We build automation cells and sell them through dealers to factories with mixed, small-batch work. They ask for an industrial robot with two arms, each with its own gripper, that picks parts from bins, passes them from hand to hand and sets them down.

1. Volume: 150 robots a year.
2. Load: 20 kg on each arm, tool included, both arms at once and at full stretch. The load's centre lies on the tool's axis, up to 100 mm beyond the tool face.
3. Reach: each wrist at least 800 mm from its shoulder, and at least 2.3 m between the wrists with both arms spread. Both hands must be able to work together at stations up to 160° round to either side.
4. An elbow must be able to swing clear of a bin's wall while its tool stays still.
5. Speed: at least 110°/s at every joint, and 350°/s for the tool's own rotation.
6. Repeatability: ±0.2 mm.
7. Grippers: mixed shapes up to 130 mm wide and 2 kg, with a grip of at least 50 N.
8. Neither an arm nor a gripped part may drop when power fails.
9. Tool face to ISO 9409-1-63-4-M6. Provide 24 V, a data line and two 4 mm air lines at each hand and on the body.
10. Our plinth has M16 threads on a 344 mm square and two 12 mm pins, 260 mm apart and 176 mm ahead of centre. The base may be 450 mm wide and 600 mm deep before cables are plugged in. The body stays under 850 mm high, arms aside, and the robot under 430 kg.
11. It plugs into our separate cabinet: 200 V servo amplifiers, RS-485 position feedback, 24 V. Air arrives by 3/8 inch taper thread.
12. No cable or hose outside between base and grippers.
13. Dealers must be able to change grippers, drives and cables on site with hand tools.
14. This is a premium product, but buyers will compare it with two single robots, so cost still counts.

## Design

**What the stretched arm asks**

The load case that sizes everything is an arm held out level with 20 kg, 100 mm beyond the tool face. I set 490 mm from shoulder to elbow, 420 mm from elbow to wrist and 180 mm from wrist to tool face. The wrist then reaches 910 mm. With each shoulder bend 385 mm from the middle, the wrists spread to 2 × (385 + 910) = 2,590 mm.

The load acts 1.19 m from the shoulder: 196 N × 1.19 m = 233 N m. I estimate the arm beyond that joint at 63 kg, centred 0.39 m out, which adds about 241 N m. The shoulder therefore holds about 475 N m. At the elbow the load gives 196 × 0.70 = 137 N m and the forearm about 55, so 192 N m. The wrist bend needs 196 × 0.28 = 55 N m, plus about 5 for its own housing.

Six joints would place a tool anywhere, but each tool position would then fix the elbow, and the bin's wall would decide what can be reached. I use seven: roll and bend at the shoulder, roll in the upper arm, elbow, roll in the forearm, wrist bend and tool roll. With one waist axis that makes fifteen. Two fixed arms would save the waist, but each wrist gets only 910 − 385 = 525 mm past the middle, hardly beyond the other shoulder, so both hands could not work at a station beside the robot.

**Fifteen joints with a hole through each**

Cables must stay inside, so every joint needs a free bore. A motor set beside the joint with a belt leaves one, but makes each joint wider and adds a belt to service. I choose a hollow unit instead: a frameless motor, a strain wave gear, a spring-applied brake and an absolute encoder round one shaft. The waist sets the largest bore. It passes two arm harnesses of 15.4 mm and one of 8.6 mm, and its guard tube has 43 mm.

One unit size for all joints would be simplest to stock. But the large one's bought parts weigh 11.5 kg against 2.3 kg for the small. At the wrist bend alone that adds 9.2 × 9.81 × 0.91 = 82 N m at the shoulder, which takes it to 557 N m, past the gear's lasting 523. So there are three sizes:

- Large, five off, for waist and shoulders. The motor gives 6.8 × 121 × 0.7 = 576 N m, so the gear's 523 governs, against 475 needed.
- Medium, four off, for upper-arm roll and elbow. The motor gives 245 N m and the gear 220, against 192 needed.
- Small, six off, for forearm and wrist. With the 80:1 gear it gives 79 N m, against 60 needed. The tool roll has 50:1 for speed, and 49 N m.

At 170°/s the elbow's motor turns at 3,430 rpm. There 900 W leaves 2.5 N m, or 212 N m at the joint, which is still enough.

The brakes sit on the motor shafts. The shoulder's load there is 475 / 121 = 3.9 N m against a 10 N m brake. The elbow has 1.6 against 5, and the wrist 0.7 against 2.5.

**Two arms on one waist**

With both arms forward, the waist is tilted by 2 × (475 + 814 N × 0.1 m) = 1,113 N m, and by about 1,210 with the torso. I estimate 2,500 N m when both arms brake. At the shoulder's roll the bearing inside the same gear carries about 710 N m at rest, and I do not ask 1,210 of it here. I give the torso a separate crossed roller ring, 115 × 240 × 28 mm, which I take as good for 4,000 N m. A steel hub brings the gear's torque up to it. A shim chosen at assembly keeps the two bearings from straining each other.

**Castings and covers**

At 150 robots, each arm casting is needed 300 times a year. The links are hollow, with wedge-shaped noses that clear each other at full bend. Milling them from solid wastes most of the block, and die-casting tools would not pay. Sand casting round cores suits them, with machining only at seats, holes and cover rims. Base and torso are cast iron. Links up to the forearm root are ductile iron with 6 to 8 mm walls, since iron is over twice as stiff as aluminium in the same outline. The forearm root needs its strength too. Where the elbow's seat meets the neck, I estimate 50 MPa in aluminium against a fatigue limit near 59, a margin of only 1.2 where a break would drop the forearm and its load. Iron adds 4.4 kg to each arm and brings the stress to 51 MPa, but it bears about 110 even at a notch, a margin of 2. Beyond that root the links are aluminium A356 with 5 mm walls, because mass there loads every joint behind it.

Each link is open on one side under a gasketed cover, so a hand reaches plugs and clamps. At each gear's output in the arms a pilot centres the piece screwed to it, two dowels clock it, and the screws' grip carries the torque. Where a wall lies in line with a screw, a hole admits a straight driver and a rubber plug closes it.

**Fingers for unknown shapes**

A parallel two-jaw gripper is cheaper, but holds round and uneven parts on two lines. Driving all nine joints of three fingers needs nine motors. I use one worm gear motor a finger and a fourth that spreads the paired fingers by 10° each way. A crank and rods close each finger. A guide bar keeps the tip's pad parallel in a pinch, and when a lower phalanx touches first, the finger wraps. The phalanges are 57, 38 and 38 mm long. At 27° outward lean the pads stand 2 × (42 + 95 sin 27° − 9) = 152 mm apart. The worms lock themselves, so the grip stays without current. The thumb is allowed 6.4 N m, for a moment above its motor's lasting 4, and each paired finger 3.2, so the pair cannot overload the thumb.

**Harness, assembly and service**

Each arm's harness runs from the base's rear panel through the waist and all seven bores. A clamp or tie in each link gives every joint its own free length to twist. Wires and hoses end in a coupling that stays on the tool flange, and the gripper comes off it by four outside screws and one plug.

Drives are built aside. The waist drive goes into the base, then hub, shim, ring and torso. Each arm grows outward, drive and link in turn, with the harness threaded as it grows. Grippers, panels and covers come last. Two M16 eyes lift the whole.

**Check against the brief**

- Volume: met; no process needs more than 150 sets a year.
- Load: by calculation the torques are met at elbow and wrist. The shoulder's 475 of 523 N m rests on an estimated arm, whose mass and centre must first be worked out from the model. The tilt on the gears' own bearings is still to be checked against their ratings.
- Reach 910 mm against 800, span 2,590 mm against 2,300, waist ±180° against 160°: met.
- Elbow free while the tool stays still: met by the seventh joint.
- Speed: met by calculation; 125°/s at the slowest joint against 110, 400°/s at the tool against 350.
- Repeatability: to be tested; the encoders sit on the motor shafts, so the gears' lost motion counts in full.
- Part width: met, 152 mm against 130. Grip: I estimate 60 N against 50, to be tested. With friction of 0.5 on two sides that holds 60 N, against 20 N for a 2 kg part.
- Power failure: met at rest, by brakes with over twice the load's torque and by worms. In a stop at speed the grip on a 2 kg part allows 60 / 2 − 9.8 = 20 m/s²; the brakes' deceleration must be worked out against it.
- Tool face: threads, dowel hole, recess and the rim's 80 mm met. The tool flange is 100 mm across at its screws, and steps down to 80 mm only in front of their heads: they lie on a 77 mm circle, so the bores for them notch the rim. The rim is 3 mm high, and a tool may reach over it no farther than that, so buyers must be asked whether any of theirs does.
- User lines, cabinet and air: met; 24 V, data and two 4 mm hoses reach each hand and the back cover, and the inlets are 200 V, RS-485, 24 V and 3/8 inch taper. The plinth's 344, 260 and 176 mm agree, but the round pin holes have only the general ±0.5 mm between them: one must become a slot.
- Base 408 × 515 mm within 450 × 600, body 753 mm high over the lifting eyes, under 850: met.
- Mass: 393 kg with grippers as budgeted, against 430; not shown until all pieces are summed by volume, and to be weighed.
- Nothing outside: met.
- Service: the gripper change is met. Drive and harness changes are to be tried by a dealer.
- Cost: not costed; a priced parts list must be set against two single robots.

Weak spots that remain:

- A pinch cannot carry the arm's full 20 kg. Heavy work needs another tool.
- The elbow gear is listed at 178 N m at 2,000 rpm. I use up to 192 and rely on its mean speed being about half that. At 192 its listed life holds up to 2,000 × (178 / 192)³ = 1,590 rpm; buyers' cycles must be checked against that.
- The hoses twist and bend hard near the tool, so the harness is a wearing part. Its life must be tested to set when it is changed.
- The encoder read head's pin order must be checked against its data sheet before boards are ordered.

The stress in the forearm root is only an estimate, and a break there would drop the forearm and its load. Its casting must be load-tested before release.

design.py (build123d, millimetres) builds the pieces and their assembly, and ends with product, the parts list, where each made piece names the folder of its shop programs. Its other words: bodies: what moves as one, the first standing still; joins: how the copies of a body hold; joints: a tree, each at 0 in the pose drawn; stops: copies that meet at the end of a range; loops: pins that close a linkage; couples: gears, screws, belts and cables; followers: pushed along until they touch; springs: their two ends; order: each copy with the way it comes from, and how far; show: about six seconds of the product at work; stands: false if it is held, hung or bolted down; mounted: what a wall, door or bench holds; yearly: how many are made in a year; spec: the ratings, loads, sizes and flows of such a product; drives: what moves each axis; tools: tool points with their payload; harnesses: wires and cables with their ends, holds and runs, cut to length; tolerances: datums, sizes and fits that matter, by piece. Part 1 of 4:

FILE: design.py
"""Dual-arm industrial robot with 15 axes, 20 kg an arm, and two adaptive three-finger grippers."""

from functools import cache
from math import acos, asin, atan2, copysign, cos, degrees, dist, hypot, radians, sin, sqrt, tan
from types import SimpleNamespace as Sizes

from build123d import *


# ---------------------------------------------------------------- axes
SHOULDER_HEIGHT, SHOULDER_AHEAD, SHOULDER_OUT = 550, 100, 385
UPPER_ARM, FOREARM, WRIST = 490, 420, 180
AXES = "SLEURBT"  # shoulder roll and bend, upper-arm roll, elbow, forearm roll, wrist bend, flange roll
TRAVEL = dict(waist=180, S=180, L=110, E=170, U=130, R=180, B=110, T=180)  # each way from the stretched arm
SPEED = dict(waist=125, S=130, L=130, E=170, U=170, R=200, B=200, T=400)
POSE = dict(right=(-6, -1, -6, -127, 5, -56, -70), left=(91, 94, 1, 69, 85, 68, 95))
SEAM_GAP, DRAFT = 1, 1.5

# ---------------------------------------------------------------- ISO metric screws: pitch, clearance hole, ISO 4762 head and key
# Cap screws are class 12.9; every screw in an actuator, a joint or a gripper is set with thread locker.
PITCH = {2: 0.4, 2.5: 0.45, 3: 0.5, 4: 0.7, 5: 0.8, 6: 1, 8: 1.25, 12: 1.75, 16: 2}
CLEAR = {2: 2.4, 2.5: 2.9, 3: 3.4, 4: 4.5, 5: 5.5, 6: 6.6, 8: 9, 16: 18}
HEAD = {2: 3.8, 2.5: 4.5, 3: 5.5, 4: 7, 5: 8.5, 6: 10, 8: 13, 16: 24}
KEY = {2: 1.5, 2.5: 2, 3: 2.5, 4: 3, 5: 4, 6: 5, 8: 6, 16: 14}
WASHER = {4: (9, 0.8), 5: (10, 1), 8: (16, 1.6)}  # hardened, captive on the screw (ISO 10644)
LEAD_IN, SLIP, BOND = 0.5, 0.04, 0.05  # chamfer at a seat's mouth; play of a spigot; play of a bonded seat
WIDE_SLIP, RING_PLAY, SHAFT_PRESS = 0.12, 0.02, 0.01  # play of a spigot in a casting's milled bore, and of a bearing in its bonded seat; its interference on the k5 shaft

# ---------------------------------------------------------------- hollow actuators
# The frame's flange seats on z = 0, with the gear above it and motor, brake and encoder below.
# bolts, out_bolts: (circle, thread, count, length). stator: (outside, inside, stack, end winding). bearing, seal, nose_seal: (outside, width). key: (width, depth in the shaft).
# nose: the shaft's end beyond the gear; carrier: the seat of its seal's carrier in the driven link, and press: its interference there; dowel: the length of the output's two dowels; shrink: the stator's interference in the frame.
DRIVES = dict(
    large=Sizes(gear=45, od=190, flange=12, body=164, ring=38, length=49, output=152, teeth=114, plug=20, pilot=3, web=12, seat_depth=24,
                bolts=(180, 6, 18, 60), out_bolts=(140, 8, 12, 25), dowel=20, wave_bolts=(64, 4, 4, 20), shaft=60, bore=50, collar=76, tube=(47, 43), bearing=(78, 10), seal=(72, 8), hub=88,
                nose=55, nose_seal=(63, 5), carrier=92, press=0.09, stator=(150, 112, 19, 7), shrink=0.1, air_gap=0.5, yoke=98, key=(5, 3), clip=(57, 2), shim=75, brake=(154, 26),
                torque=6.8, watts=2000, amps=7, brake_torque=10, brake_watts=20, socket=("Mini-Fit 2x2", 11), wire="AWG18"),
    medium=Sizes(gear=32, od=142, flange=10, body=119, ring=29, length=38, output=110, teeth=82, plug=15, pilot=2.5, web=9, seat_depth=20,
                 bolts=(132, 5, 12, 50), out_bolts=(100, 5, 16, 18), dowel=16, wave_bolts=(44, 3, 4, 12), shaft=40, bore=33, collar=52, tube=(31, 28), bearing=(52, 7), seal=(47, 4), hub=58,
                 nose=37, nose_seal=(47, 4), carrier=66, press=0.08, stator=(110, 77, 16, 5), shrink=0.09, air_gap=0.4, yoke=66, key=(4, 2), clip=(37.5, 1.75), shim=50, brake=(113, 20),
                 torque=2.9, watts=900, amps=3.5, brake_torque=5, brake_watts=14, socket=("Micro-Fit 2x2", 8), wire="AWG20"),
    small=Sizes(gear=25, od=110, flange=8, body=93, ring=22, length=29, output=85, teeth=62, plug=11, pilot=2, web=7, seat_depth=16,
                bolts=(102, 4, 12, 40), out_bolts=(77, 4, 16, 14), dowel=12, wave_bolts=(35, 3, 4, 8), shaft=30, bore=24, collar=43, tube=(22.5, 19.5), bearing=(42, 7), seal=(37, 4), hub=47,
                nose=28, nose_seal=(35, 4), carrier=50, press=0.07, stator=(86, 62, 13, 4.5), shrink=0.08, air_gap=0.4, yoke=54, key=(3, 1.8), clip=(28.6, 1.5), shim=42, brake=(88, 16),
                torque=1.4, watts=450, amps=1.8, brake_torque=2.5, brake_watts=10, socket=("Micro-Fit 2x2", 8), wire="AWG22"),
)
DRIVE_OF = dict(waist="large", S="large", L="large", E="medium", U="medium", R="small", B="small", T="small")
# Catalogue gears of the high-torque hat type, with their lasting and peak torques. Size 32 is listed with 178 N m at 2000 rpm, and lasts as long with 220 at the elbow's mean of 1000
GEARS = dict(Large=Sizes(size="large", ratio=120, bears=(523, 1070)), Medium=Sizes(size="medium", ratio=120, bears=(220, 459)),
             Small=Sizes(size="small", ratio=80, bears=(82, 178)), Fast=Sizes(size="small", ratio=50, bears=(51, 127)))
GEAR_OF = {axis: "Fast" if axis == "T" else size.title() for axis, size in DRIVE_OF.items()}  # no motor passes 3430 rpm
GEAR_EFFICIENCY, OVERLOAD = 0.7, 2
FRAME_WEB, BRIM, BOARD_POST, BOARD_THICK, CAP_WALL = 4, 3, 1, 1.6, 2
SHIM = 0.5  # chosen at assembly, so that the shaft floats by 0.05
TUBE_STEP, TUBE_PRESS, TUBE_COLLAR = 0.6, 0.1, 1.5  # the guard tube's shoulder behind the rear cap, its interference, and the collar that it is pressed up to
TUBE_PLAY, COLLAR_GAP = 1, 1.5  # the room in which the warm tube grows toward the rear cap, and that between its collar and the shaft's nose
CARRIER_COLLAR, DOWEL_PRESS = 2, 0.02
DOWEL_PLAY = 0.3  # of an output's dowels in the driven piece: the pilot centres it, the dowels clock it and the screws' grip carries the torque
RING_LAND = 1.8  # the width on which the shaft's shoulder and the yoke bear on a bearing's inner ring
LIP_RELIEF = 0.1  # the oil seal's track is ground this much under the bearings' seats, so that the upper bearing passes it without touching
STATOR_LOCK, SHAFT_FLAT = 2, 0.5  # depth of the stator's hole and of the shaft's flat, each for its set screw
CODE_RING, READ_GAP, DISC_THICK = (4, 14, 0.5), 2.4, 1  # the code ring's radii over the shaft's, and its thickness; its distance from the board; the disc that carries it
MOTOR_SOCKET_AT, BRAKE_SOCKET_AT, BRAKE_SCREWS_AT, STATOR_SCREW_AT = -16, 15, (90, 210, 330), 150  # both sockets end flush with the rear cap
LATCH_ROOM, LATCH_RAMP, POST_ROOM = 5, 0.8, 1  # beside the motor's socket: the window for the plug's latch, the ramp that it catches on, and the brake's slot, which a bush on the post fills
# A labyrinth between brake and encoder: the ring is bonded into the brake's bore and runs close round the encoder disc's hub, its grooves are packed with grease, and a trough round its upper end catches the lining's dust.
BRAKE_BORE, DUST_RING = 8.5, Sizes(gap=0.2, groove=(2, 1.5), pitch=3.5, lip=1.2, trough=2.5, collar=(1, 0.6))  # the bore's radius over the shaft's; groove, collar: (width, depth)
ENCODER_ARC, ENCODER_EDGE = 42, 21  # the encoder board is a segment of a circle, and its origin is the middle of its straight edge
ENCODER_HOLES, ENCODER_SOCKET = [(-28, -4.5), (28, -4.5)], (14.5, -11)
for d in DRIVES.values():
    d.face = d.flange + d.length
    d.floor = d.flange - FRAME_WEB
    d.stack_top = d.floor - 1 - d.stator[3]
    d.stack_end = d.stack_top - d.stator[2]
    d.hub_end, d.hub_top = d.stack_end + 6, d.flange + d.bearing[1]
    d.plug_seat = d.face - 1.5 - d.plug
    d.plug_floor = d.plug_seat + d.plug - 7
    d.nose_seal_at = d.plug_floor + d.wave_bolts[1] + 1
    d.nose_top = d.nose_seal_at + d.nose_seal[1]
    d.tube_seat = d.nose_top + COLLAR_GAP + TUBE_COLLAR
    d.brake_top = d.stack_end - d.stator[3] - 1
    d.brake_end = d.brake_top - d.brake[1]
    d.yoke_end, d.clip_at = d.brake_top + 2, d.brake_top - 6
    d.board_at = d.brake_end - BOARD_POST
    d.shaft_end = round(d.board_at - BOARD_THICK - READ_GAP - CODE_RING[2] - DISC_THICK, 1)
    d.back = d.shaft_end - 1 - CAP_WALL
    d.board_y = -(d.shaft / 2 + 6)
    d.socket_r = d.stator[0] / 2 - 2.5 - d.socket[1] / 2
    d.cap_screws = [(side * (d.brake[0] / 2 - 5), 0) for side in (1, -1)]

# ---------------------------------------------------------------- arm links
# A link is a drum on a roll axis (X) and a paddle on a bend axis (Z); the origin is where the two cross, and its cover faces +Z.
# plan: the paddle's disc radius, neck half width, length and corner radius; waist: radius of the blend from disc to neck (0: a straight flank).
# seam, under, rim: heights of the face toward the next link, of the neck's underside and of the cover's seat.
# drum: (x, radius) out to the roll seam. nose: where the drum's wedge ends, its half width there, where it is full, its lean and its edge radius.
# dome: the cover's height, its fullness (2: an ellipse) and the length of the bevel at its end; screws: how many hold it.
# bend, roll: the actuator there, whether the link holds its "frame" or hangs on its "output", and where the frame's seat lies
# post: (x, length) of the stand-off for the harness's clamp
# empty: the angle from the cover's side of the two threads in the roll joint's output that no driver reaches; the other screws grip with over twice the gear's peak torque
# crotch: the radius with which the gear's cup runs into the neck's walls
# grease: how far the roll joint's grease ways are set off its axis toward the cover, so that they pass beside the output's screws
LINKS = dict(
    shoulder=Sizes(title="Shoulder link", metal="ductile iron", plan=(101, 85, 159, 12), waist=70, seam=-24.5, under=-17, rim=53, wall=8,
                   drum=((216, 103), (217, 104), (232.5, 104)), nose=(134, 50, 150, 14, 20), dome=(52, 2.0, 14), screws=7,
                   bend=("L", "output", -25.5), roll=("S", "output", 276), post=(53, 20), empty=60, grease=9),
    upper_root=Sizes(title="Upper arm root", metal="ductile iron", plan=(123, 74, 153, 20), waist=0, seam=25.5, under=38, rim=100, wall=7,
                     drum=((212, 84), (218, 87), (254.5, 87)), nose=(118, 38, 148, 20, 18), dome=(35, 2.7, 100), screws=11,
                     bend=("L", "frame", 25.5), roll=("E", "frame", 240), post=(90, 45)),
    upper=Sizes(title="Upper arm", metal="ductile iron", plan=(82, 70, 201, 14), waist=110, seam=-9.5, under=-2, rim=68, wall=6,
                drum=((215, 86), (216, 87), (234.5, 87)), nose=(112, 24, 160, 4, 16), dome=(29, 2.3, 66), screws=9,
                bend=("U", "frame", -9.5), roll=("E", "output", 250), post=(67, 45), empty=90),
    fore_root=Sizes(title="Forearm root", metal="ductile iron", plan=(82, 63, 205, 14), waist=130, seam=10.5, under=14, rim=75, wall=6,
                    drum=((222, 70), (227, 73), (243.5, 73)), nose=(116, 20, 178, 3, 12), dome=(29, 2.1, 120), screws=9,
                    bend=("U", "output", 9.5), roll=("R", "frame", 234), post=(62, 12), crotch=4),
    fore=Sizes(title="Forearm", metal="aluminium A356", plan=(64, 50, 142, 12), waist=70, seam=-9.5, under=-4, rim=52, wall=5,
               drum=((156, 64), (160, 67), (175.5, 67)), nose=(92, 22, 116, 22, 12), dome=(28, 2.2, 46), screws=7,
               bend=("B", "frame", -9.5), roll=("R", "output", 186), post=(52, 45), empty=90),
    wrist=Sizes(title="Wrist housing", metal="aluminium A356", plan=(64, 60, 86, 12), waist=0, seam=10.5, under=13, rim=60, wall=5,
                drum=((133, 64), (135, 66), (149, 66), (151, 60), (168, 60)), nose=(68, 30, 82, 2, 12), dome=(27, 2.2, 44), screws=5,
                bend=("B", "output", 9.5), roll=("T", "frame", 130)),
)
CROWN, PADDLE_EDGE, ROOT_BLEND, END_BULGE = 2.5, 6, 8, 2.5
CROTCH_RAMP = 7  # how far inside the cup's edge the crotch's 45 degree ramp begins
SHOULDER_BAND = (103, 26)  # radius and height of the raised band round the shoulder's bend joint
COVER_INSET, COVER_WALL, COVER_LAND, COVER_NOTCH = 1.5, 4, 4, 10
RIM_SCREW, RIM_INSET, RIM_BOSS, RIM_THREAD = 4, 7, 13, 9
GASKET, GASKET_FITTED = 1, 0.8
ACTUATOR_TURN = dict(S=0, L=140, E=30, U=150, R=30, B=150, T=30)  # whole bolts round, so that a hand reaches each one's plugs under the cover
CLAMP = Sizes(screw=5, wide=12, band=2.2, tab=1.6, beside=5, flats=8, stud=6)  # rubber-lined clamps DIN 3016 on hexagon stand-offs
WRIST_SWEEP = (12, 26)  # radius and half width of the rounded edge that the tool's lines pass on their way to the T bore
WRIST_TIE, SADDLE_SCREW = (42, 68), (50, 0)  # (x, z) of the last, thin stretch of the harness, which is tied to a screwed saddle
# Flush plugs close the holes by which a straight driver brings in the screws of S, E and R: (hole, cord, length, slant of the wall)
PLUGS = {"End wall": (14, 15, 8, 0), "Shoulder nose": (14, 15, 8, 17), "Upper arm nose": (10.5, 11, 6, 8), "Forearm nose": (10.5, 11, 6, 22), "Flank": (10.5, 11, 6, 38)}
FLANGE_D, FLANGE_CIRCLE, FLANGE_THREAD, FLANGE_DOWEL, FLANGE_RECESS = 100, 63, 6, 6, 40
FLANGE_RIM = (80, 3)  # diameter and height of the tool face's rim; the heads of the flange's screws lie below its step
GREASE_PLUG, GREASE_WAY, GREASE_PAD = 5, 4, (18, 1.5)  # every gear has a grease inlet and a vent in the piece that it drives; on a drum they lie in a pad (width, height) that runs up to the seam's band
ZERO_MARK = Sizes(wide=6, deep=2.5, long=6)  # a notch on each side of every seam: at the axis' zero a 6 mm gauge lies in both
EARTH_SCREW, EARTH_LUG, SHOULDER_EARTH = 4, 0.8, (-35, -39)  # the shoulder link holds no stator, so it has an earth screw of its own

# ---------------------------------------------------------------- torso: the origin is on the waist axis at shoulder height
TORSO_R, TORSO_BOTTOM, TORSO_DECK, TORSO_WALL = 142, -288, -112, 15
DRUM_R, DRUM_HALF, DRUM_CHEEK, DRUM_SEAM = 122, 88, 20, 72  # the drum steps down by 1 at a seam near each end
PAD_TOP, BROW_HALF, BROW_EDGE, BROW_BLEND, THROAT_HALF = 141, 55, 6, 10, 76
LEDGE_TOP, LEDGE_HALF, LEDGE_DEEP = 129, 84, 34  # the lower ledges beside the top pad
PAD_THREADS = [(x, y) for x in (-40, 40) for y in (-58, 58)]
EYE_X, EYE_TURN, EYE_THREAD = 38, (0, 52), 16
BACK_LEAN, BACK_AT, BACK_PLAN, BACK_DOME, BACK_SCREWS = 20, (0, 105, 0), (122, 104, 150, 24), (32, 2.7, 96), 9
CHEST_LEAN, CHEST_AT = 20, (0, -180, -187)
CHEST_OUTLINE = [(-112, -66), (0, -69), (112, -66), (125, -52), (125, 46), (92, 66), (0, 69), (-92, 66), (-125, 46), (-125, -52)]
CHEST_SCREWS = [(side * x, y) for side in (1, -1) for x, y in ((40, -60), (115, -50), (116, 41), (50, 59))]
RING_FLANGE, RING_SPIGOT, RING_BOLTS = (236, 9), (184, 6), (222, 6, 12, 20)
PLATE = 2

# ---------------------------------------------------------------- base: the origin is on the waist axis at the floor
WAIST_R, WAIST_SEAT, BASE_WALL = 116, 210, 17
# The torso stands on a crossed roller ring of its own, good for 4000 N m of tilt against 2500 when both arms brake; a hub brings the gear's torque up to it
SLEW = Sizes(bore=115, outside=240, wide=28, track=178, roller=11, inner_bolts=(139, 8, 12, 60), outer_bolts=(217, 8, 12, 35), ring_screw=30, sink=(14, 8.6))
HUB_FLANGE, HUB_PILOT, TORSO_FLOOR, SLEW_RELIEF = (166, 16), 6, 16, 1.5
SLEW_SHIM = 0.5  # chosen at assembly, so that the ring, which centres itself on the hub, doesn't strain the gear's bearing
SLEW_SEAT = WAIST_SEAT + DRIVES["large"].face + HUB_FLANGE[1]
ZERO_PIN = (6, 274)  # diameter and height of the hole through the torso's skirt into the base, for a pin at the waist's zero
FOOT_HALF, FOOT_THICK, FOOT_PAD, FOOT_PAD_TOP, FOOT_CORNER = 204, 22, 98, 32, 22
FOOT_BOLT, FOOT_DOWEL, FOOT_DATUM = 172, (130, -176, 12), 200  # the front feet have a milled edge to set the robot against
SOLE_VENT, WAIST_GROOVE = (100, 5), (114, 213, 3)  # width and height of the slot under the front edge; radius, height and width of the groove under the waist's ring
BASE_ROWS = [(16, 168, 70), (32, 152, 72), (56, 138, 76), (92, 128, 84), (132, 123, 94), (174, 121, 104), (212, 120, 112)]  # height, half width, corner radius
BOX_HALF, BOX_FROM, BOX_TO, BOX_TOP, DUCT_HALF = 170, 208, 282, 204, 86
HATCH_HALF, HATCH_Y, HATCH_Z, HATCH_WINDOW, HATCH_BLEND = 76, -160, 116, (116, 104), 12
HATCH_SCREWS = [(x, y) for x in (-68, 0, 68) for y in (-68, 0, 68) if x or y]
PANEL_SIZE, PANEL_Z = (300, 176), 104
PANEL_SCREWS = [(x, y) for x in (-141, -47, 47, 141) for y in (-80, 80)] + [(-141, 0), (141, 0)]
PANEL_COLUMNS = dict(right=89, waist=0, left=-89)  # each harness has a column of connectors
PANEL_ROWS = dict(power=-50, user=0, encoder=50)  # the small ports lie between the hoods, whose levers need the room
SOCKET_CUTOUT, SOCKET_SCREWS, USER_HOLE, AIR_HOLE, AIR_APART = (52, 35), (70, 32), 14, 20, 29  # heavy-duty housings of size 6B
USER_PORTS = {"user": (USER_HOLE, 0), "air 1": (AIR_HOLE, -AIR_APART), "air 2": (AIR_HOLE, AIR_APART)}  # thread, and place along the row
OUTLETS_AT = 20  # the torso's own user socket and air outlets stand on the back cover

# ---------------------------------------------------------------- gripper: the origin is on the tool flange, Z along the tool, the paired fingers at +X
COUPLING = Sizes(outside=96, high=14, spigot=88, top=26, room=76, floor=5, pilot=4, bore=32)  # it stays on the flange, and the gripper comes off it as a whole
COUPLING_SCREWS, COUPLING_SCREW_AT = (0, 80, 180, 280), (50.5, 21)  # angles, uneven so that the gripper goes on one way; radius and height of their heads
AIR_PORTS, AIR_PORT_Z, AIR_FITTING, HAND_SADDLE = (90, 270), 9.5, (8, 14), (27, 8)  # the arm's hoses end in two plugged M5 outlets; the saddle for its wires' tie
SHELL_ROWS = [(COUPLING.high, 50.4, 50.4, 45), (18, 50.6, 50.6, 45), (36, 59, 57, 36), (54, 64, 61, 26), (102, 66, 63, 20)]  # height, half sizes, corner radius
SHELL_WALL, SHELL_FLOOR = 4.5, (COUPLING.top + 1, COUPLING.top + 5)
FLANK_SCREWS = dict(shell=[(-40, 64), (40, 64)], palm=[(-42, 114)])  # (x, z) on both flanks: sunk M3 screws close the threads for a camera or a cable guide
PALM_DECK, PALM_TOP, PALM_RIDGE, PALM_TONGUE, PALM_PLATE = 123, 142.5, (14.5, 50), (58, 10), 1.5
PALM_SCREWS = [(-54, -51), (-54, 51), (4, -56), (4, 56)]
PALM_SIDE = (57, 3, 11)  # the palm is open beside the paired knuckles: where the opening ends, the sill under it, and its depth
PALM_PLATE_SCREWS = [(-7, -42), (-7, 42), (7, -42), (7, 42), (50, 0)]
FINGER_OUT, FINGER_APART, FINGER_Z = 42, 35, 132
SPREAD_DROP, SPREAD_ARM, SPREAD_PIN, SPREAD_THICK, SPREAD_ROOM = 17, 10, 4, 3, (22.5, 21)  # the pair's pivot under the finger's, and the link between the two; a knuckle's window, inward and outward from its pivot
PROXIMAL, MIDDLE, DISTAL = 57, 38, 38
PHALANX_R, PROXIMAL_WIDE, MIDDLE_WIDE, DISTAL_WIDE, TONGUE, SIDE_PLAY, FORK, CRANK_FORK, TIP_SHOULDER = 7, 30, 26, 18, 4, 0.2, 12, (31, 18.4), 9
# Pins of the straight finger. In a pinch the middle phalanx stands on its heels, and the rocker's long pin on a lever that the guide bar steers from the knuckle: the pad stays parallel within 0.4 degrees.
# The drive rod passes the middle joint by 5 mm or more from shut to fully wrapped, so that 0.15 to 0.43 of the crank's torque reaches the rocker, always in the sense that curls the finger.
# Work on the fingertip's outer half is pinched; when it meets the finger lower down, the pin leaves the lever and the finger wraps.
CRANK_PIN, ROCKER_PINS, HORN_PIN, GUIDE_PIN, LEVER, DRIVE_ROD = (34, 9), ((14, -4.5), (21, 4)), (12, 2), (12.5, -2.5), 22.5, 47
ROD = dist(ROCKER_PINS[1], (HORN_PIN[0], MIDDLE + HORN_PIN[1]))
ROD_WIDE, ROD_THICK, CRANK_THICK, LEVER_WIDE, LEVER_THICK, GUIDE_THICK, GUIDE_BOW, BUSH, PAD = 6.5, 2, 3, 8, 3, 4, (3, 14), 9, 2
DRIVE_ROD_BAR = (2, 7)  # its bar lies behind its two eyes, and so passes the springs as the finger wraps
FINGER_PIN, PIN_TIGHT, PIN_RUNS, FINGER_SHAFT, PIVOT_TIGHT, PIVOT_RUNS = 3, 2.97, 3.05, 6, 7.97, 8.03  # pins, and the reamed holes that hold them or run on them
GUIDE_SCREW = Sizes(thread=3, reach=4.5, shoulder=4, long=3.1, head=(7, 1.8), runs=4.05)  # DIN 923 M3 x 3, tight in both ends of the guide bar; lever and knuckle run on its shoulder
JOURNAL, SQUARE = 8, 6  # a shaft's thick end, and its square in gear motor, cranks and knuckle
DOWEL_POSITION, FLAT_PLACE = 0.02, 0.01  # closer than ISO 2768-mK: the zone of the tool's dowel holes from the pilot, in flange and coupling, and the band each way of a square's faces
PIVOT_PIN, KEEPER = (12, 5), (5, 15)  # length and pulling thread of a knuckle's outer pin; the sleeve on the screw behind a spreading shaft
# Both return springs lie on bushes on the middle joint's pin and bear on the proximal phalanx: one holds the middle phalanx on its heels with 35 N mm, the other the long pin on the lever with 37 to 67.
# They keep an empty finger still up to 3 g, and stay under 1500 MPa at full wrap. wound: in the straight finger
FINGER_SPRINGS = dict(middle=Sizes(wire=0.8, radius=5.8, turns=6, pitch=0.81, start=-2.65, wound=110, bush=10, hole=1.1), rocker=Sizes(wire=1, radius=5.8, turns=6, pitch=1, start=10.6, wound=70, bush=9, hole=1.2))
SPRING_LEG, TIP_STOP, WRAP_STOP = 4, 13, 14  # the bushes that the upper rods meet at 43 degrees of the tip, and a drive rod at full wrap
KNUCKLE = Sizes(inner=-24, outer=17, half=18, bottom=-32, floor=-11, window=(-19, 12), pin=(-4, -22))
WORM = Sizes(radius=10.4, wheel=(9.4, 7), wide=10, offset=-12.5, back=-18.4, can=20, end=-67, seat=4)  # the gear motors: module 0.75, 23 teeth, a worm of 7.8 on the motor's axis
FINGER_OPEN, FINGER_SHUT, SPREAD = 27, -43, (-10, 10)  # how far the fingers lean outward (the pads meet at -20), and the pair apart
MIDDLE_CURL = 90
# The gear motors bear 4 N m, and 7.5 at peak. The board limits each one's current to these torques: the self-locking thumb, A, stands against both of the pair. The grip is 60 N at these limits, and the worms keep it without current.
FINGER_RATED, FINGER_TORQUE, AMPS_A_NEWTON_METRE = 4, dict(A=6.4, B=3.2, C=3.2, S=3.7), 0.133
FINGER_POSE = dict(right=27, left=6)
HAND_BOARD, HAND_BOARD_Z, HAND_BOARD_HOLES = 84, 36, [(0, 37), (0, -37), (-37, 0)]
HAND_PLUGS = dict(J1=(-17, 3, 0), J2=(-2, 0, 90), J3=(-8, -19, 0), J4=(14, 16, 0), J5=(14, -16, 0), J6=(-6, 19, 0))  # (x, y, turn) on the board; J1 hangs under it, through the floor
HAND_INLET = 18  # J1's hole
HAND_SOCKET, HAND_SOCKET_APART, HAND_POCKET = (66, 0, 66), 13, (24, 11, 5.2)


# ================================================================ shared outlines and features
def polar(radius, angle):
    return radius * cos(radians(angle)), radius * sin(radians(angle))


def turn(pin, angle):
    return tuple(Vector(*pin).rotate(Axis.Z, angle))[:2]


def swing(pin, target, length, side):
    """How far a pin turns about the origin until a rod of this length reaches target."""
    radius, span = hypot(*pin), hypot(*target)
    return degrees(atan2(target[1], target[0]) + side * acos((radius ** 2 + span ** 2 - length ** 2) / (2 * radius * span)) - atan2(pin[1], pin[0]))


def circle_of(diameter, count, start=None):
    """Places on a bolt circle; it straddles the X axis unless start is given."""
    return [polar(diameter / 2, (180 / count if start is None else start) + 360 * k / count) for k in range(count)]


def corners(points):
    """Corners (u, v), (u, v, radius) or (u, v, -chamfer), with each chamfer worked out as two corners."""
    out = []
    for before, point, after in zip([points[-1], *points], points, [*points[1:], points[0]]):
        if len(point) == 3 and point[2] < 0:
            out += [tuple(p - point[2] * (q - p) / dist(point[:2], other[:2]) for p, q in zip(point[:2], other)) for other in (before, after)]
        else:
            out.append(point)
    return out


def polygon(points):
    points = corners(points)
    with BuildSketch(mode=Mode.PRIVATE) as sketch:
        with BuildLine():
            Polyline(*[p[:2] for p in points], close=True)
        make_face()
        for u, v, radius in [p for p in points if len(p) == 3]:
            fillet(sketch.vertices().sort_by_distance((u, v, 0))[0], radius)
    face = sketch.sketch.face()
    return face if face.normal_at().Z > 0 else -face


def oblong(u0, u1, v0, v1, radius=0):
    return polygon([(u, v, radius)[:3 if radius else 2] for u, v in ((u0, v0), (u1, v0), (u1, v1), (u0, v1))])


def bar(length, width):
    with BuildSketch(mode=Mode.PRIVATE) as sketch:
        with Locations((0, length / 2)):
            SlotCenterToCenter(length, width, rotation=90)
    return sketch.sketch.face()


def section(profile):
    """The half section (radius, height) of a turned piece."""
    return Plane.XZ * polygon(profile)


def turned(profile, axis=Axis.Z):
    plane = Plane.XZ if axis == Axis.Z else Plane((0, 0, 0), x_dir=(0, 0, 1), z_dir=(0, 1, 0))
    return Solid.revolve(plane * polygon(profile), 360, axis)


def sleeve(inside, outside, start, end):
    """The half section of a plain ring."""
    return section([(inside / 2, start), (outside / 2, start), (outside / 2, end), (inside / 2, end)])


def prism(face, start, end, plane=Plane.XY):
    return Solid.extrude(plane.offset(start) * face, plane.z_dir * (end - start))


def rod(diameter, start, end, at=(0, 0), plane=Plane.XY):
    return plane * Solid.make_cylinder(diameter / 2, end - start, Plane((*at, start)))


def tap_drill(thread, depth):
    """The drill's diameter and full depth for a blind thread."""
    return round((thread - PITCH[thread]) * 20) / 20, depth + 2 * PITCH[thread]


def holes(kind, size, places, depth, top=0):
    """A pattern of holes that start at top: "tap", "blind" and "pin" (reamed) are blind; "drill", "ream" and "thread" go through; "sink" is a flat counterbore."""
    return Sizes(kind=kind, size=size, places=places, depth=depth, top=top)


def hole_cutters(plane, *patterns):
    out = []
    for h in patterns:
        end = [(0, -h.depth)]
        if h.kind in ("tap", "pin"):
            drill, deep = tap_drill(h.size, h.depth) if h.kind == "tap" else (round(h.size - 0.2, 1), h.depth + 1)
            end = [(drill / 2, -h.depth), (drill / 2, -deep), (0, -deep - drill / 2 * tan(radians(20)))]
        if h.kind == "blind":
            end = [(0, -h.depth - h.size / 2 * tan(radians(20)))]
        cutter = turned([(0, 0.2), (h.size / 2, 0.2), (h.size / 2, -h.depth), *end])
        out += [plane.location * Pos(*place, h.top) * cutter for place in h.places]
    return out


def countersink(thread, hole):
    """The start of a half section that takes an ISO 10642 head, whose top is z = 0."""
    return [(0, 1), (1.12 * thread + 1, 1), (hole / 2, hole / 2 - 1.12 * thread)]


def output_screws(d, empty=None):
    """Places of the screws in an output, and the angle of its dowels; with two empty threads the pattern is turned by half a pitch."""
    circle, _, count, _ = d.out_bolts
    if empty is None:
        return circle_of(circle, count), 0
    return [polar(circle / 2, 360 * k / count) for k in range(count) if 360 * k / count not in (empty, 360 - empty)], 180 / count


def port(plane, outer, axis, role, seat, mark=None, empty=None):
    """The machined end of a casting that takes an actuator. plane: the end face, looking out; seat: the height of the frame's seat over it; steps: (diameter, depth); mark: the zero mark's angle."""
    d = DRIVES[DRIVE_OF[axis]]
    if role == "frame":
        circle, thread, count, length = d.bolts
        steps = [(d.od + 2, -seat)] * (seat < 0) + [(d.body, d.seat_depth - seat)]
        patterns = [holes("tap", thread, circle_of(circle, count), length - d.flange - d.ring + 2, seat)]
    else:
        (circle, thread, _, _), (screws, dowels) = d.out_bolts, output_screws(d, empty)
        steps = [(d.od + 2, d.face - d.pilot - seat), (d.output, d.face - seat), (d.carrier, d.face + d.web - seat)]
        patterns = [holes("drill", CLEAR[thread], screws, d.web + 0.2, seat - d.face), holes("drill", thread + DOWEL_PLAY, circle_of(circle, 2, dowels), d.web + 0.2, seat - d.face)]
    return Sizes(plane=plane, outer=outer, steps=steps, holes=patterns, depth=steps[-1][1], mark=mark, drive=d, role=role)


def zero_mark(radius, angle=0, length=ZERO_MARK.long):
    """The cutter for a notch in a rim whose face is z = 0."""
    return Rot(0, 0, angle - 90) * Pos(0, radius - ZERO_MARK.deep + ZERO_MARK.wide / 2) * prism(bar(12, ZERO_MARK.wide), -length, 0.2)


def port_cutters(end):
    profile, top = [(0, 0.2), (end.steps[0][0] / 2 + LEAD_IN, 0.2)], 0
    for diameter, depth in end.steps:
        profile += [(diameter / 2 + LEAD_IN, -top), (diameter / 2, -top - LEAD_IN), (diameter / 2, -depth - 0.2 * (depth == end.depth))]
        top = depth
    marks = [] if end.mark is None else [end.plane * zero_mark(end.outer, end.mark)]
    return [end.plane * turned([*profile, (0, profile[-1][1])]), *hole_cutters(end.plane, *end.holes), *marks]


def grease_ways(face, radius, d):
    """A gear's inlet and vent in the web whose face lies on its output: the plug's seat at this radius, the length of the way, its mouth beside the gear, and that hole's depth."""
    outer, inner = radius - 0.6, d.teeth / 2 - 2.5
    return [(Plane(face.from_local_coords((0, way * outer, -d.web / 2)), x_dir=face.z_dir, z_dir=way * face.y_dir), outer - inner + 1,
             Plane(face.from_local_coords((0, way * inner, 0)), z_dir=face.z_dir), d.web / 2) for way in (1, -1)]


def grease_cutters(ways, sunk=True):
    return [cutter for seat, length, mouth, depth in ways
            for cutter in (seat * (turned(countersink(GREASE_PLUG, 0)) if sunk else rod(GREASE_PLUG, -1, 1)), *hole_cutters(seat, holes("tap", GREASE_PLUG, [(0, 0)], 9), holes("blind", GREASE_WAY, [(0, 0)], length)),
                           *hole_cutters(mouth, holes("blind", GREASE_WAY - 1, [(0, 0)], depth)))]


def keyhole(radius, half, length, corner, waist, inset=0):
    """The outline of a paddle or cover: a disc, a neck along X, and a slightly bulged end."""
    radius, half, length, corner = radius - inset, half - inset, length - inset, max(corner - inset, 4)
    end_radius = max((half - corner) ** 2 / (2 * END_BULGE), 4 * half)
    hub = Vector(length - end_radius, 0)
    centre = hub + Vector(sqrt((end_radius - corner) ** 2 - (half - corner) ** 2), half - corner)
    last = centre + (centre - hub).normalized() * corner
    if waist:
        blend = waist + inset
        pivot = Vector(sqrt((radius + blend) ** 2 - (half + blend) ** 2), half + blend)
        side = [pivot.normalized() * radius, Vector(pivot.X, half), centre + Vector(0, corner)]
    else:
        normal = Vector(*polar(1, degrees(atan2(centre.Y, centre.X) + acos((radius - corner) / centre.length))))
        side = [normal * radius, centre + normal * corner]
    flip = lambda p: Vector(p.X, -p.Y)
    with BuildLine(mode=Mode.PRIVATE) as line:
        ThreePointArc(flip(last), (length, 0), last)
        RadiusArc(last, side[-1], -corner)
        Line(side[-1], side[-2])
        if waist:
            RadiusArc(side[1], side[0], blend)
        ThreePointArc(side[0], (-radius, 0), flip(side[0]))
        if waist:
            RadiusArc(flip(side[0]), flip(side[1]), blend)
        Line(flip(side[-2]), flip(side[-1]))
        RadiusArc(flip(side[-1]), flip(last), -corner)
    return Face(Wire(line.edges()))


@cache
def rim_screws(plan, waist, count):
    """(x, y, outward angle) of a cover's screws: one at the disc's tip, the others evenly along both sides to the corners."""
    outline = keyhole(*plan, waist, RIM_INSET).outer_wire()
    corner = plan[2] - max(plan[3], RIM_INSET + 4) - END_BULGE
    side = sorted((p for p in outline.positions([k / 1200 for k in range(1200)]) if p.Y > 0 and p.X < corner), key=lambda p: p.X)
    out = [(RIM_INSET - plan[0], 0, 180)]
    for k in range(1, count // 2 + 1):
        a, b = side[(index := (len(side) - 2) * k // (count // 2)) - 1], side[index + 1]
        out += [(round(side[index].X, 1), way * round(side[index].Y, 1), way * round(90 + degrees(atan2(b.Y - a.Y, b.X - a.X)))) for way in (1, -1)]
    return out


def rim_threads(places):
    return holes("tap", RIM_SCREW, [p[:2] for p in places], RIM_THREAD)


def dome(plan, waist, shape, wall=0):
    """A cover's body, lofted through level slices; with wall, the room inside it."""
    (radius, half, length, corner), (height, full, bevel) = [v - COVER_INSET - wall for v in plan], shape
    slices, last = [], radians(80)
    for k in range(9):
        rise = sin(last * k / 8) / sin(last)
        share = cos(last * k / 8) ** (2 / full) * (1 - 0.08 * rise)
        outline = keyhole(radius * share, half * share ** 1.1, length - bevel * (0.8 * (1 - share) + 0.2 * rise), 4 + max(corner - 4, 1) * share, waist * share)
        slices.append(Pos(0, 0, (height - 0.9 * wall) * rise - 0.1 * wall) * outline.outer_wire())
    return Solid.make_loft(slices)


def nose(link, radius, end, inset=0):
    """The drum with its wedge-shaped nose, which clears the next link at full bend."""
    tip, half, full, lean, edge = link.nose
    wide = link.drum[0][1]
    slope = (full - tip) / (wide - half)
    tip, half = tip + inset, half - inset * (hypot(1, slope) - 1) / slope
    flank = (tip + slope * (wide + 8 - half), wide + 8)
    ridge = [] if inset else [(tip - half * tan(radians(DRAFT)), 0, 150)]
    plan = polygon([*ridge, (tip, half, 30), flank, (end + 99, flank[1]), (end + 99, -flank[1]), (flank[0], -flank[1]), (tip, -half, 30)])
    rise = Vector(-tan(radians(lean)), 0, 1) * (wide + 8)
    with BuildPart(mode=Mode.PRIVATE) as drum:
        add(turned([(0, 0), (radius, 0), (radius, end), (0, end)], Axis.X))
        add(Solid.extrude(Pos(-rise) * plan, rise * 2), mode=Mode.INTERSECT)
        fillet([e for e in drum.edges() if e.geom_type not in (GeomType.LINE, GeomType.CIRCLE)], max(edge - inset, 4))
    return drum.part.solid()


def paddle(link, top, inset=0):
    """The paddle from its crowned underside up to top."""
    crown = link.plan[1] ** 2 / (2 * CROWN)
    with BuildPart(mode=Mode.PRIVATE) as slab:
        add(prism(keyhole(*link.plan, link.waist, inset), link.under - 5, top))
        add(Solid.make_cylinder(crown - inset, 600, Plane((-200, 0, link.under + crown), x_dir=(0, 0, 1), z_dir=(1, 0, 0))), mode=Mode.INTERSECT)
        fillet(slab.faces().sort_by_distance((0, 0, link.under))[0].edges(), 3 if inset else PADDLE_EDGE)
    return slab.part.solid()


def blended(first, second, radius, above=None):
    """Two bodies cast as one, with a fillet where they meet, or only above this height."""
    shells = first.shell(), second.shell()
    with BuildPart(mode=Mode.PRIVATE) as both:
        add([first, second])
        fillet([e for e in both.edges() if all(shell.distance_to(e @ 0.5) < 0.01 for shell in shells) and (above is None or (e @ 0.5).Z > above)], radius)
    return both.part.solid()


# ---------------------------------------------------------------- what the harness carries
WIRE_D = dict(AWG18=1.7, AWG20=1.35, AWG22=1.15, AWG26=0.87, AWG28=0.78)
# Loose flex wires, and for each data line one thin twisted pair in a spiral screen, which bears 1000 degrees of twist a metre; all lie in a greased braid.
DATA_PAIR, HOSE, BRAID, HAND_WIRE = 2, 4, 0.5, "AWG20"
CORES = ("brown", "blue", "white", "green")


def bundle(axes):
    """The diameter of an arm's harness where it still serves these axes."""
    squares = sum(4 * WIRE_D[DRIVES[DRIVE_OF[axis]].wire] ** 2 + 4 * WIRE_D["AWG26"] ** 2 + DATA_PAIR ** 2 for axis in axes)
    return round(1.2 * sqrt(squares + 2 * WIRE_D["AWG28"] ** 2 * bool(axes) + 2 * WIRE_D[HAND_WIRE] ** 2 + DATA_PAIR ** 2 + 2 * HOSE ** 2) + 2 * BRAID, 1)


def clamp_eye(size):
    """The middle of a clamp's eye, from its screw; the harness runs along X."""
    outside = size / 2 + CLAMP.band
    return 0, -outside - CLAMP.beside, outside


def clamp_threads(places, top=0):
    return holes("tap", CLAMP.screw, places, CLAMP.stud + 2, top)


ENCODER_NETS = ("+5V", "GND", "DATA_P", "DATA_N", "SCREEN", "BAT", "BAT_RETURN", "BAT", "BAT_RETURN")  # the last two pins hand the battery on to the next axis
HAND_NETS = ("+24V", "GND", "BUS_A", "BUS_B")
SOCKET_NETS = ("AUX_24V", *HAND_NETS[1:])  # the gripper's own sockets lie behind a fuse
SOCKET_PINS = (1, 3, 2, 4)  # their contacts for these nets: an A-coded M12 (IEC 61076-2-101) has +24 V on 1 and 0 V on 3


def motor_nets(letter):
    return f"{letter}_M1", f"{letter}_M2", "+5V", "GND", f"{letter}_CH1", f"{letter}_CH2"


# ================================================================ arm links and covers
SIDE = Plane((0, 0, 0), x_dir=(1, 0, 0), z_dir=(0, -1, 0))  # profiles (x, z), drawn out across the link


@cache
def link_ports(name):
    link = LINKS[name]
    (bend, bend_role, bend_seat), (roll, roll_role, roll_seat), (seam, radius) = link.bend, link.roll, link.drum[-1]
    disc = SHOULDER_BAND[0] if bend == "L" else link.plan[0] + 0.5
    return (port(Plane((0, 0, link.seam), x_dir=(1, 0, 0), z_dir=(0, 0, -1)), disc, bend, bend_role, link.seam - bend_seat, -90),
            port(Plane((seam, 0, 0), x_dir=(0, 0, 1), z_dir=(1, 0, 0)), radius, roll, roll_role, roll_seat - seam, 0, vars(link).get("empty")))


def grease_shift(name):
    return Pos(0, 0, vars(LINKS[name]).get("grease", 0))


@cache
def link_body(name):
    """A link's paddle and drum, before the cover's seat is cut."""
    link, (bend, roll) = LINKS[name], link_ports(name)
    (band, radius), disc = link.drum[0], link.plan[0] + 0.5
    top = max(link.rim, radius) + 22
    ledge = link.seam + SHOULDER_BAND[1]
    collar = [(bend.outer, link.seam), *dict(shoulder=[(bend.outer, ledge), (disc, ledge + 2)], upper_root=[(disc, link.under + 1, 6)]).get(name, [])]
    buried = Sizes(**{**vars(link), "plan": (*link.plan[:2], link.plan[2] - 7 * (name == "shoulder"), link.plan[3])})
    with BuildPart(mode=Mode.PRIVATE) as body:
        add(blended(nose(link, radius, band + 1), paddle(buried, top), ROOT_BLEND))
        add(turned([(0, band - 1), (radius, band - 1), *[(r, x) for x, r in link.drum], (0, link.drum[-1][0])], Axis.X))
        revolve(section([(0, link.seam), *collar, (disc, top), (0, top)]))
        if roll.role == "output":
            (wide, high), plug = GREASE_PAD, link.drum[-1][0] - roll.depth + roll.drive.web / 2
            pads = [Plane((plug, way * (radius - 2), 0), x_dir=(0, 0, way), z_dir=(0, way, 0)) * oblong(-wide / 2, wide / 2, -wide / 2, band - plug + 5, 7) for way in (1, -1)]
            extrude([grease_shift(name) * pad for pad in pads], high + 2, taper=10)
    return body.part.solid()


def crotch_fills(link, cup, top):
    """The metal that rounds off the wedge between the gear's cup and each wall of the neck; it rises from the cup's top to the cover's seat"""
    blend, span, foot, over = link.waist + link.wall, link.plan[0] + link.waist, cup - CROTCH_RAMP, link.rim + 7
    waist = polar(span, degrees(asin((link.plan[1] + link.waist) / span)))
    centre = polar(cup + link.crotch, swing((cup + link.crotch, 0), waist, blend + link.crotch, -1))
    with BuildPart(mode=Mode.PRIVATE) as fills:
        with BuildSketch(Plane.XY.offset(link.seam)):
            add(polygon([(0, 0), centre, waist]))
            with Locations(centre):
                Circle(link.crotch, mode=Mode.SUBTRACT)
            mirror(about=Plane.XZ)
        extrude(amount=over - link.seam)
        revolve(section([(0, link.seam), (foot, link.seam), (foot, top), (foot + over - top, over), (0, over)]), mode=Mode.SUBTRACT)
    return fills.solids()


@cache
def link_room(name):
    """The cored hollow of a link"""
    link, (bend, roll) = LINKS[name], link_ports(name)
    gear = DRIVES[DRIVE_OF[link.bend[0]]].od / 2
    cup = max(link.plan[0] - link.wall + 1, gear + 6) if link.bend[1] == "output" else gear + 2.5
    end_wall = prism(oblong(0, link.plan[2] + 1 + link.wall, -150, 150), link.rim - link.wall, 150) - prism(keyhole(*link.plan, link.waist, link.wall + 1), 0, 150)
    half = link.plan[1] - link.wall - 1
    throat = prism(oblong(-half, half, link.under + link.wall + CROWN + 1, link.rim - link.wall - 1, 5), link.plan[2] - link.wall - 9, link.plan[2] + 9, Plane.YZ)
    throat &= rod(2 * (link.drum[0][1] - link.wall - 1), 0, 300, plane=Plane.YZ)
    with BuildPart(mode=Mode.PRIVATE) as room:
        add(nose(link, link.drum[0][1] - link.wall, link.drum[-1][0] - roll.depth, link.wall))
        add(end_wall, mode=Mode.SUBTRACT)
        add(prism(oblong(0, link.plan[2], -150, 150), link.rim + 3, 150), mode=Mode.SUBTRACT)
        add(paddle(link, link.rim + 6, link.wall))
        if link.plan[2] + 9 < link.drum[-1][0] - roll.depth:
            add(throat)
        if name == "wrist":
            (radius, wide), floor, lean = WRIST_SWEEP, link.under + link.wall - 0.1, tan(radians(link.nose[3]))
            edge = link.nose[0] + link.wall - floor * lean - 0.1
            add(prism(polygon([(edge - 24, floor + 4), (edge - 24, floor), (edge, floor, radius), (edge + floor * lean, 0), (edge + 5, 0), (edge + 5, floor + 4)]), -wide, wide, SIDE))
        add(rod(400, -roll.depth, 0, plane=roll.plane), mode=Mode.SUBTRACT)
        revolve(section([(0, link.seam), (cup, link.seam), (cup, link.seam + bend.depth, 3), (0, link.seam + bend.depth)]), mode=Mode.SUBTRACT)
        if "crotch" in vars(link):
            add(crotch_fills(link, cup, link.seam + bend.depth), mode=Mode.SUBTRACT)
        add([Pos(x, y) * Rot(0, 0, angle) * rod(RIM_BOSS, link.rim - 24, link.rim + 7) for x, y, angle in rim_screws(link.plan, link.waist, link.screws)], mode=Mode.SUBTRACT)
    return max(room.solids(), key=lambda s: s.volume)


def saddle_thread():
    link = LINKS["wrist"]
    return holes("tap", 3, [SADDLE_SCREW], 6, link.seam + link_ports("wrist")[0].depth - link.rim)


def post_seat(name):
    return Plane((LINKS[name].post[0], 0, LINKS[name].seam + link_ports(name)[0].depth))


def access_holes(name):
    """In line with a roll joint's screws: each hole's mouth (looking out, X toward its high side), its plug, and the screw that passes it. The other screws lie open under the cover."""
    link, (bend, roll), out = LINKS[name], link_ports(name), []
    tip, half, full, lean, _ = link.nose
    size = PLUGS["End wall" if name == "shoulder" else "Flank"][0]
    for z, y in roll.holes[0].places if roll.role == "output" else []:
        flank, rise = (full - tip) / (link.drum[0][1] - half) * (abs(y) > half), -tan(radians(lean))
        if z < link.under:
            walls = [(size, tip + flank * (abs(y) - half) + rise * z, (-1, copysign(flank, y), rise))]
        elif z > link.rim:
            walls = [(size, link.plan[2] + 1, (-1, 0, 0))]
        else:  # the driver alone passes both walls of the shoulder's empty cup
            walls = [(PLUGS["Flank"][0], x, (x, y, 0)) for way in (1, -1) for x in [way * sqrt((link.plan[0] + 0.5) ** 2 - y ** 2)]] * (bend.role == "output")
        for hole, x, (u, v, w) in walls:
            plug = min((p for p in PLUGS if PLUGS[p][0] == hole), key=lambda p: abs(PLUGS[p][3] - degrees(atan2(hypot(v, w), abs(u)))))
            mouth = Plane((x, y, z), x_dir=(0, -v, -w) if v or w else (0, 0, 1), z_dir=(u, 0, 0))
            out.append(Sizes(mouth=mouth, size=hole, deep=1.3 * link.wall + hole / 2, plug=plug, passes=(z, y) * (hole == size)))
    return out


def earth_thread():
    return holes("tap", EARTH_SCREW, [(0, 0)], 8)


def shoulder_earth():
    return Plane((*SHOULDER_EARTH, LINKS["shoulder"].seam + link_ports("shoulder")[0].depth))


def link_grease(name):
    (bend, roll), drum = link_ports(name), LINKS[name].drum
    ends = (bend, bend.plane, bend.outer), (roll, Plane(grease_shift(name) * roll.plane.location), drum[0][1] + GREASE_PAD[1] + 0.6)
    return [way for end, plane, radius in ends if end.role == "output" for way in grease_ways(plane.offset(end.drive.web - end.depth), radius, end.drive)]


def make_link(name):
    link = LINKS[name]
    with BuildPart() as casting:
        add(link_body(name))
        extrude(Plane.XY.offset(link.rim) * oblong(-150, link.plan[2] + 1, -150, 150), 100, mode=Mode.SUBTRACT)
        add(link_room(name), mode=Mode.SUBTRACT)
        for end in link_ports(name):
            add(port_cutters(end), mode=Mode.SUBTRACT)
        add(hole_cutters(Plane.XY.offset(link.rim), rim_threads(rim_screws(link.plan, link.waist, link.screws))), mode=Mode.SUBTRACT)
        if name == "wrist":
            add(hole_cutters(Plane.XY.offset(link.rim), saddle_thread()), mode=Mode.SUBTRACT)
        else:
            add(hole_cutters(post_seat(name), clamp_threads([(0, 0)])), mode=Mode.SUBTRACT)
        for hole in access_holes(name):
            add(rod(hole.size, -hole.deep, hole.size, plane=hole.mouth), mode=Mode.SUBTRACT)
        if name == "shoulder":
            add(hole_cutters(shoulder_earth(), earth_thread()), mode=Mode.SUBTRACT)
        for cutter in grease_cutters(link_grease(name)):
            add(cutter, mode=Mode.SUBTRACT)
    return casting.part


COVERS = {**LINKS, "back": Sizes(title="Back", plan=BACK_PLAN, waist=0, dome=BACK_DOME, screws=BACK_SCREWS)}

def cover_room(name):
    """The hollow of a cover, round the bosses behind its screws."""
    c = COVERS[name]
    with BuildPart(mode=Mode.PRIVATE) as room:
        add(dome(c.plan, c.waist, c.dome, COVER_WALL))
        with Locations([(x, y, -1) for x, y, _ in rim_screws(c.plan, c.waist, c.screws)]):
            Cone(COVER_NOTCH / 2 + 3, COVER_NOTCH / 2 + 6, 60, align=(Align.CENTER, Align.CENTER, Align.MIN), mode=Mode.SUBTRACT)
    return room.part.solid()


def make_cover(name):
    c = COVERS[name]
    screws = rim_screws(c.plan, c.waist, c.screws)
    with BuildPart() as cover:
        add(dome(c.plan, c.waist, c.dome))
        add(cover_room(name), mode=Mode.SUBTRACT)
        with BuildSketch(Plane.XY.offset(COVER_LAND)):
            with Locations([Pos(x, y) * Rot(0, 0, angle) * Pos(COVER_NOTCH, 0) for x, y, angle in screws]):
                SlotCenterToCenter(2 * COVER_NOTCH, COVER_NOTCH)
        extrude(amount=60, mode=Mode.SUBTRACT)
        add([rod(CLEAR[RIM_SCREW], -1, COVER_LAND + 1, p[:2]) for p in screws], mode=Mode.SUBTRACT)
        if name == "back":
            add([rod(size + 0.4, 10, 60, (OUTLETS_AT + shift, 0)) for size, shift in USER_PORTS.values()], mode=Mode.SUBTRACT)
    return cover.part


def make_gasket(name):
    c = COVERS[name]
    screws = [p[:2] for p in rim_screws(c.plan, c.waist, c.screws)]
    with BuildSketch(mode=Mode.PRIVATE) as opening:
        add(keyhole(*c.plan, c.waist, COVER_INSET + COVER_WALL))
        with Locations(screws):
            Circle(RIM_INSET - COVER_INSET, mode=Mode.SUBTRACT)
    with BuildPart() as gasket:
        with BuildSketch():
            add(keyhole(*c.plan, c.waist, COVER_INSET))
            add(Face(max(opening.faces(), key=lambda f: f.area).outer_wire().offset_2d(-2).offset_2d(2)), mode=Mode.SUBTRACT)
            with Locations(screws):
                Circle(CLEAR[RIM_SCREW] / 2, mode=Mode.SUBTRACT)
        extrude(amount=GASKET)
    return gasket.part


FLANGE_THICK = WRIST - LINKS["wrist"].roll[2] - DRIVES["small"].face


def flange_profile():
    """The seal's carrier is pressed in from behind, and is the floor of the tool's recess."""
    d = DRIVES["small"]
    back, floor = -FLANGE_THICK - d.pilot, d.web - FLANGE_THICK
    return [(d.carrier / 2, -FLANGE_THICK, -LEAD_IN), (d.output / 2, -FLANGE_THICK), (d.output / 2, back, -LEAD_IN), (FLANGE_D / 2, back, -LEAD_IN), (FLANGE_D / 2, -FLANGE_RIM[1], -1),
            (FLANGE_RIM[0] / 2, -FLANGE_RIM[1]), (FLANGE_RIM[0] / 2, 0, -LEAD_IN),
            (FLANGE_RECESS / 2, 0, -LEAD_IN), (FLANGE_RECESS / 2, floor + 0.2), (d.carrier / 2, floor + 0.2)]


def flange_holes():
    circle, thread, count, _ = DRIVES["small"].out_bolts
    screws = circle_of(circle, count)
    return [holes("drill", CLEAR[thread], screws, FLANGE_THICK + 0.2), holes("sink", 8, screws, FLANGE_THICK - 6), holes("drill", thread + DOWEL_PLAY, circle_of(circle, 2, 0), FLANGE_THICK + 0.2),
            holes("tap", FLANGE_THREAD, circle_of(FLANGE_CIRCLE, 4), 9), holes("pin", FLANGE_DOWEL, circle_of(FLANGE_CIRCLE, 2, 0), 8)]


def flange_grease():
    return grease_ways(Plane((0, 0, -FLANGE_THICK), x_dir=(1, 0, 0), z_dir=(0, 0, -1)), FLANGE_D / 2, Sizes(teeth=DRIVES["small"].teeth, web=FLANGE_THICK - 2))


def make_tool_flange():
    with BuildPart() as flange:
        revolve(section(flange_profile()))
        add(hole_cutters(Plane.XY, *flange_holes()), mode=Mode.SUBTRACT)
        add(zero_mark(FLANGE_D / 2, length=FLANGE_THICK), mode=Mode.SUBTRACT)
        for cutter in grease_cutters(flange_grease(), False):
            add(cutter, mode=Mode.SUBTRACT)
    return flange.part


# ================================================================ torso
BACK = Plane(BACK_AT, x_dir=(0, sin(radians(BACK_LEAN)), -cos(radians(BACK_LEAN))), z_dir=(0, cos(radians(BACK_LEAN)), sin(radians(BACK_LEAN))))
CHEST = Plane(CHEST_AT, x_dir=(1, 0, 0), z_dir=(0, -cos(radians(CHEST_LEAN)), -sin(radians(CHEST_LEAN))))
TOP = Plane((0, -SHOULDER_AHEAD, PAD_TOP))
RING_SEAT, RING_END = SHOULDER_OUT - LINKS["shoulder"].roll[2] - DRUM_HALF, SHOULDER_OUT - LINKS["shoulder"].drum[-1][0] - SEAM_GAP - DRUM_HALF
TORSO_BAR, TORSO_BAR_SIZE = Plane((0, -22, -100), x_dir=(0, 0, 1), z_dir=(0, 1, 0)), (16, 14)  # the cast bar that carries the harnesses' clamps, its height and thickness
CLAMP_ROW = dict(right=(-41, 180), waist=(7, 0), left=(41, 0))  # on the bars in torso and base: x of each clamp's screw, and its turn
# Eight of the roller ring's screws hold the torso too, where a straight driver has room over them; the four under its throat's walls go in before it
TORSO_SCREWS, RING_SCREWS = ([p for p in circle_of(SLEW.inner_bolts[0], SLEW.inner_bolts[2]) if (abs(p[0]) < THROAT_HALF - TORSO_WALL) == free] for free in (True, False))


def across(profile, half, edge=3):
    """A side profile (y, z) drawn out to both sides of the middle plane, with draft."""
    with BuildPart(mode=Mode.PRIVATE) as block:
        extrude(Plane.YZ * polygon([(*p, 8) for p in profile]), half, both=True, taper=DRAFT)
        fillet([e for face in block.faces().filter_by(Axis.X) for e in face.edges()], edge)
    return block.part.solid()


def chest_outline(inset=0):
    wide, high = (max(p[k] for p in CHEST_OUTLINE) for k in (0, 1))
    return polygon([(x * (1 - inset / wide), y * (1 - inset / high), 8) for x, y in CHEST_OUTLINE])


@cache
def torso_ports():
    thread, seat = SLEW.inner_bolts[1], SLEW_SEAT + SLEW.wide - SHOULDER_HEIGHT - TORSO_BOTTOM
    waist = Sizes(plane=Plane((0, 0, TORSO_BOTTOM), x_dir=(1, 0, 0), z_dir=(0, 0, -1)), outer=TORSO_R - 6, steps=[(SLEW.outside + 4, seat), (SLEW.bore, seat + TORSO_FLOOR)],
                  depth=seat + TORSO_FLOOR, holes=[holes("drill", CLEAR[thread], TORSO_SCREWS, TORSO_FLOOR + 0.2, -seat)], mark=None)
    circle, thread, count, length = RING_BOLTS
    return [waist, *[Sizes(plane=Plane((way * DRUM_HALF, -SHOULDER_AHEAD, 0), x_dir=(0, 0, 1), z_dir=(way, 0, 0)), outer=DRUM_R - 2.5, steps=[(RING_SPIGOT[0], DRUM_CHEEK)], depth=DRUM_CHEEK,
                           holes=[holes("tap", thread, circle_of(circle, count), length - RING_FLANGE[1] + 2)], mark=None) for way in (1, -1)]]


def zero_pin(radius, floor):
    """The mouth of the waist's zero hole, at the back of a piece whose origin stands this high."""
    return Plane((0, radius, ZERO_PIN[1] - floor), z_dir=(0, 1, 0))


def row_threads():
    return clamp_threads([(0, x) for x, _ in CLAMP_ROW.values()])


def top_holes():
    return [holes("tap", EYE_THREAD, [(-EYE_X, 0), (EYE_X, 0)], 30), holes("tap", 8, PAD_THREADS, 14)]


@cache
def torso_body():
    y, crest = -SHOULDER_AHEAD, PAD_TOP + 4.5
    end = [(DRUM_R - 0.6, DRUM_SEAM), (DRUM_R - 1.6, DRUM_SEAM + 1), (DRUM_R - 2, DRUM_HALF), (0, DRUM_HALF)]
    drum = Pos(0, y, 0) * Rot(180, 0, 0) * turned([*[(r, -x) for r, x in reversed(end)], (DRUM_R + 1.2, 0, 200), *end], Axis.X)
    with BuildPart(mode=Mode.PRIVATE) as body:
        revolve(section([(0, TORSO_BOTTOM), (TORSO_R, TORSO_BOTTOM, -6), (TORSO_R, TORSO_DECK, 14), (0, TORSO_DECK + 6)]))
        add(Pos(0, y, 0) * turned([(0, -150), (DRUM_R + 1.5, -150), (DRUM_R - 5.5, 0), (DRUM_R + 1.5, 150), (0, 150)], Axis.X), mode=Mode.SUBTRACT)
        add(blended(drum, across([(y - 118, 28), (y - 82, crest), (y + 82, crest), (y + 118, 28)], BROW_HALF, BROW_EDGE), BROW_BLEND))
        add(across([(y - LEDGE_DEEP, 80), (y - LEDGE_DEEP, LEDGE_TOP), (y + LEDGE_DEEP, LEDGE_TOP), (y + LEDGE_DEEP, 80)], LEDGE_HALF))
        add(across([(y - 88, -70), (y - 99, -133), (98, -133), (22, 0)], THROAT_HALF))
        loft([BACK.offset(-depth) * keyhole(*BACK_PLAN, 0, inset) for depth, inset in ((0, 0), (24, 0), (130, 84))], ruled=True)
        add(prism(chest_outline(), -150, 0, CHEST) & across([(-260, -300), (0, -300), (0, -121), (-260, -121)], 140))
    return body.part.solid()


@cache
def torso_room():
    """The cored hollow of the torso"""
    inside, floor = TORSO_R - TORSO_WALL, TORSO_BOTTOM + torso_ports()[0].depth
    half, radius = DRUM_HALF - DRUM_CHEEK, DRUM_R - TORSO_WALL
    with BuildPart(mode=Mode.PRIVATE) as room:
        add(Pos(0, -SHOULDER_AHEAD, 0) * turned([(0, -half), (radius, -half, 8), (radius, half, 8), (0, half)], Axis.X))
        add([rod(36, -42, 0, (x, 0), TOP) for x in (-EYE_X, EYE_X)], mode=Mode.SUBTRACT)
        revolve(section([(0, floor), (inside, floor, 8), (inside, TORSO_DECK - TORSO_WALL, 8), (0, TORSO_DECK - TORSO_WALL + 6)]))
        loft([BACK.offset(-depth) * keyhole(*BACK_PLAN, 0, inset) for depth, inset in ((-6, 14), (22, 14), (118, 90))], ruled=True)
        add(prism(chest_outline(17), -130, 6, CHEST) & prism(oblong(-150, 150, -260, 0), -300, -134))
        add(prism(oblong(-130, 108, -146, -40, 12), -62, 62, Plane.YZ))
        extrude(TORSO_BAR * oblong(-TORSO_BAR_SIZE[0] / 2, TORSO_BAR_SIZE[0] / 2, -inside, inside), -TORSO_BAR_SIZE[1], mode=Mode.SUBTRACT)
    return room.part.solid()


def make_torso():
    with BuildPart() as torso:
        add(torso_body())
        extrude(TOP * oblong(-100, 100, -100, 100), 10, mode=Mode.SUBTRACT)
        add(torso_room(), mode=Mode.SUBTRACT)
        for end in torso_ports():
            add(port_cutters(end), mode=Mode.SUBTRACT)
        seat = SLEW_SEAT + SLEW.wide - SHOULDER_HEIGHT
        revolve(sleeve(HUB_FLANGE[0], SLEW.outside + 4, seat - 1, seat + SLEW_RELIEF), mode=Mode.SUBTRACT)
        add(rod(ZERO_PIN[0], SLEW.outside / 2 - TORSO_R, 1, plane=zero_pin(TORSO_R, SHOULDER_HEIGHT)), mode=Mode.SUBTRACT)
        add(hole_cutters(TOP, *top_holes()), mode=Mode.SUBTRACT)
        add(hole_cutters(BACK, rim_threads(rim_screws(BACK_PLAN, 0, BACK_SCREWS))), mode=Mode.SUBTRACT)
        add(hole_cutters(CHEST, rim_threads(CHEST_SCREWS)), mode=Mode.SUBTRACT)
        add(hole_cutters(TORSO_BAR, row_threads()), mode=Mode.SUBTRACT)
    return torso.part
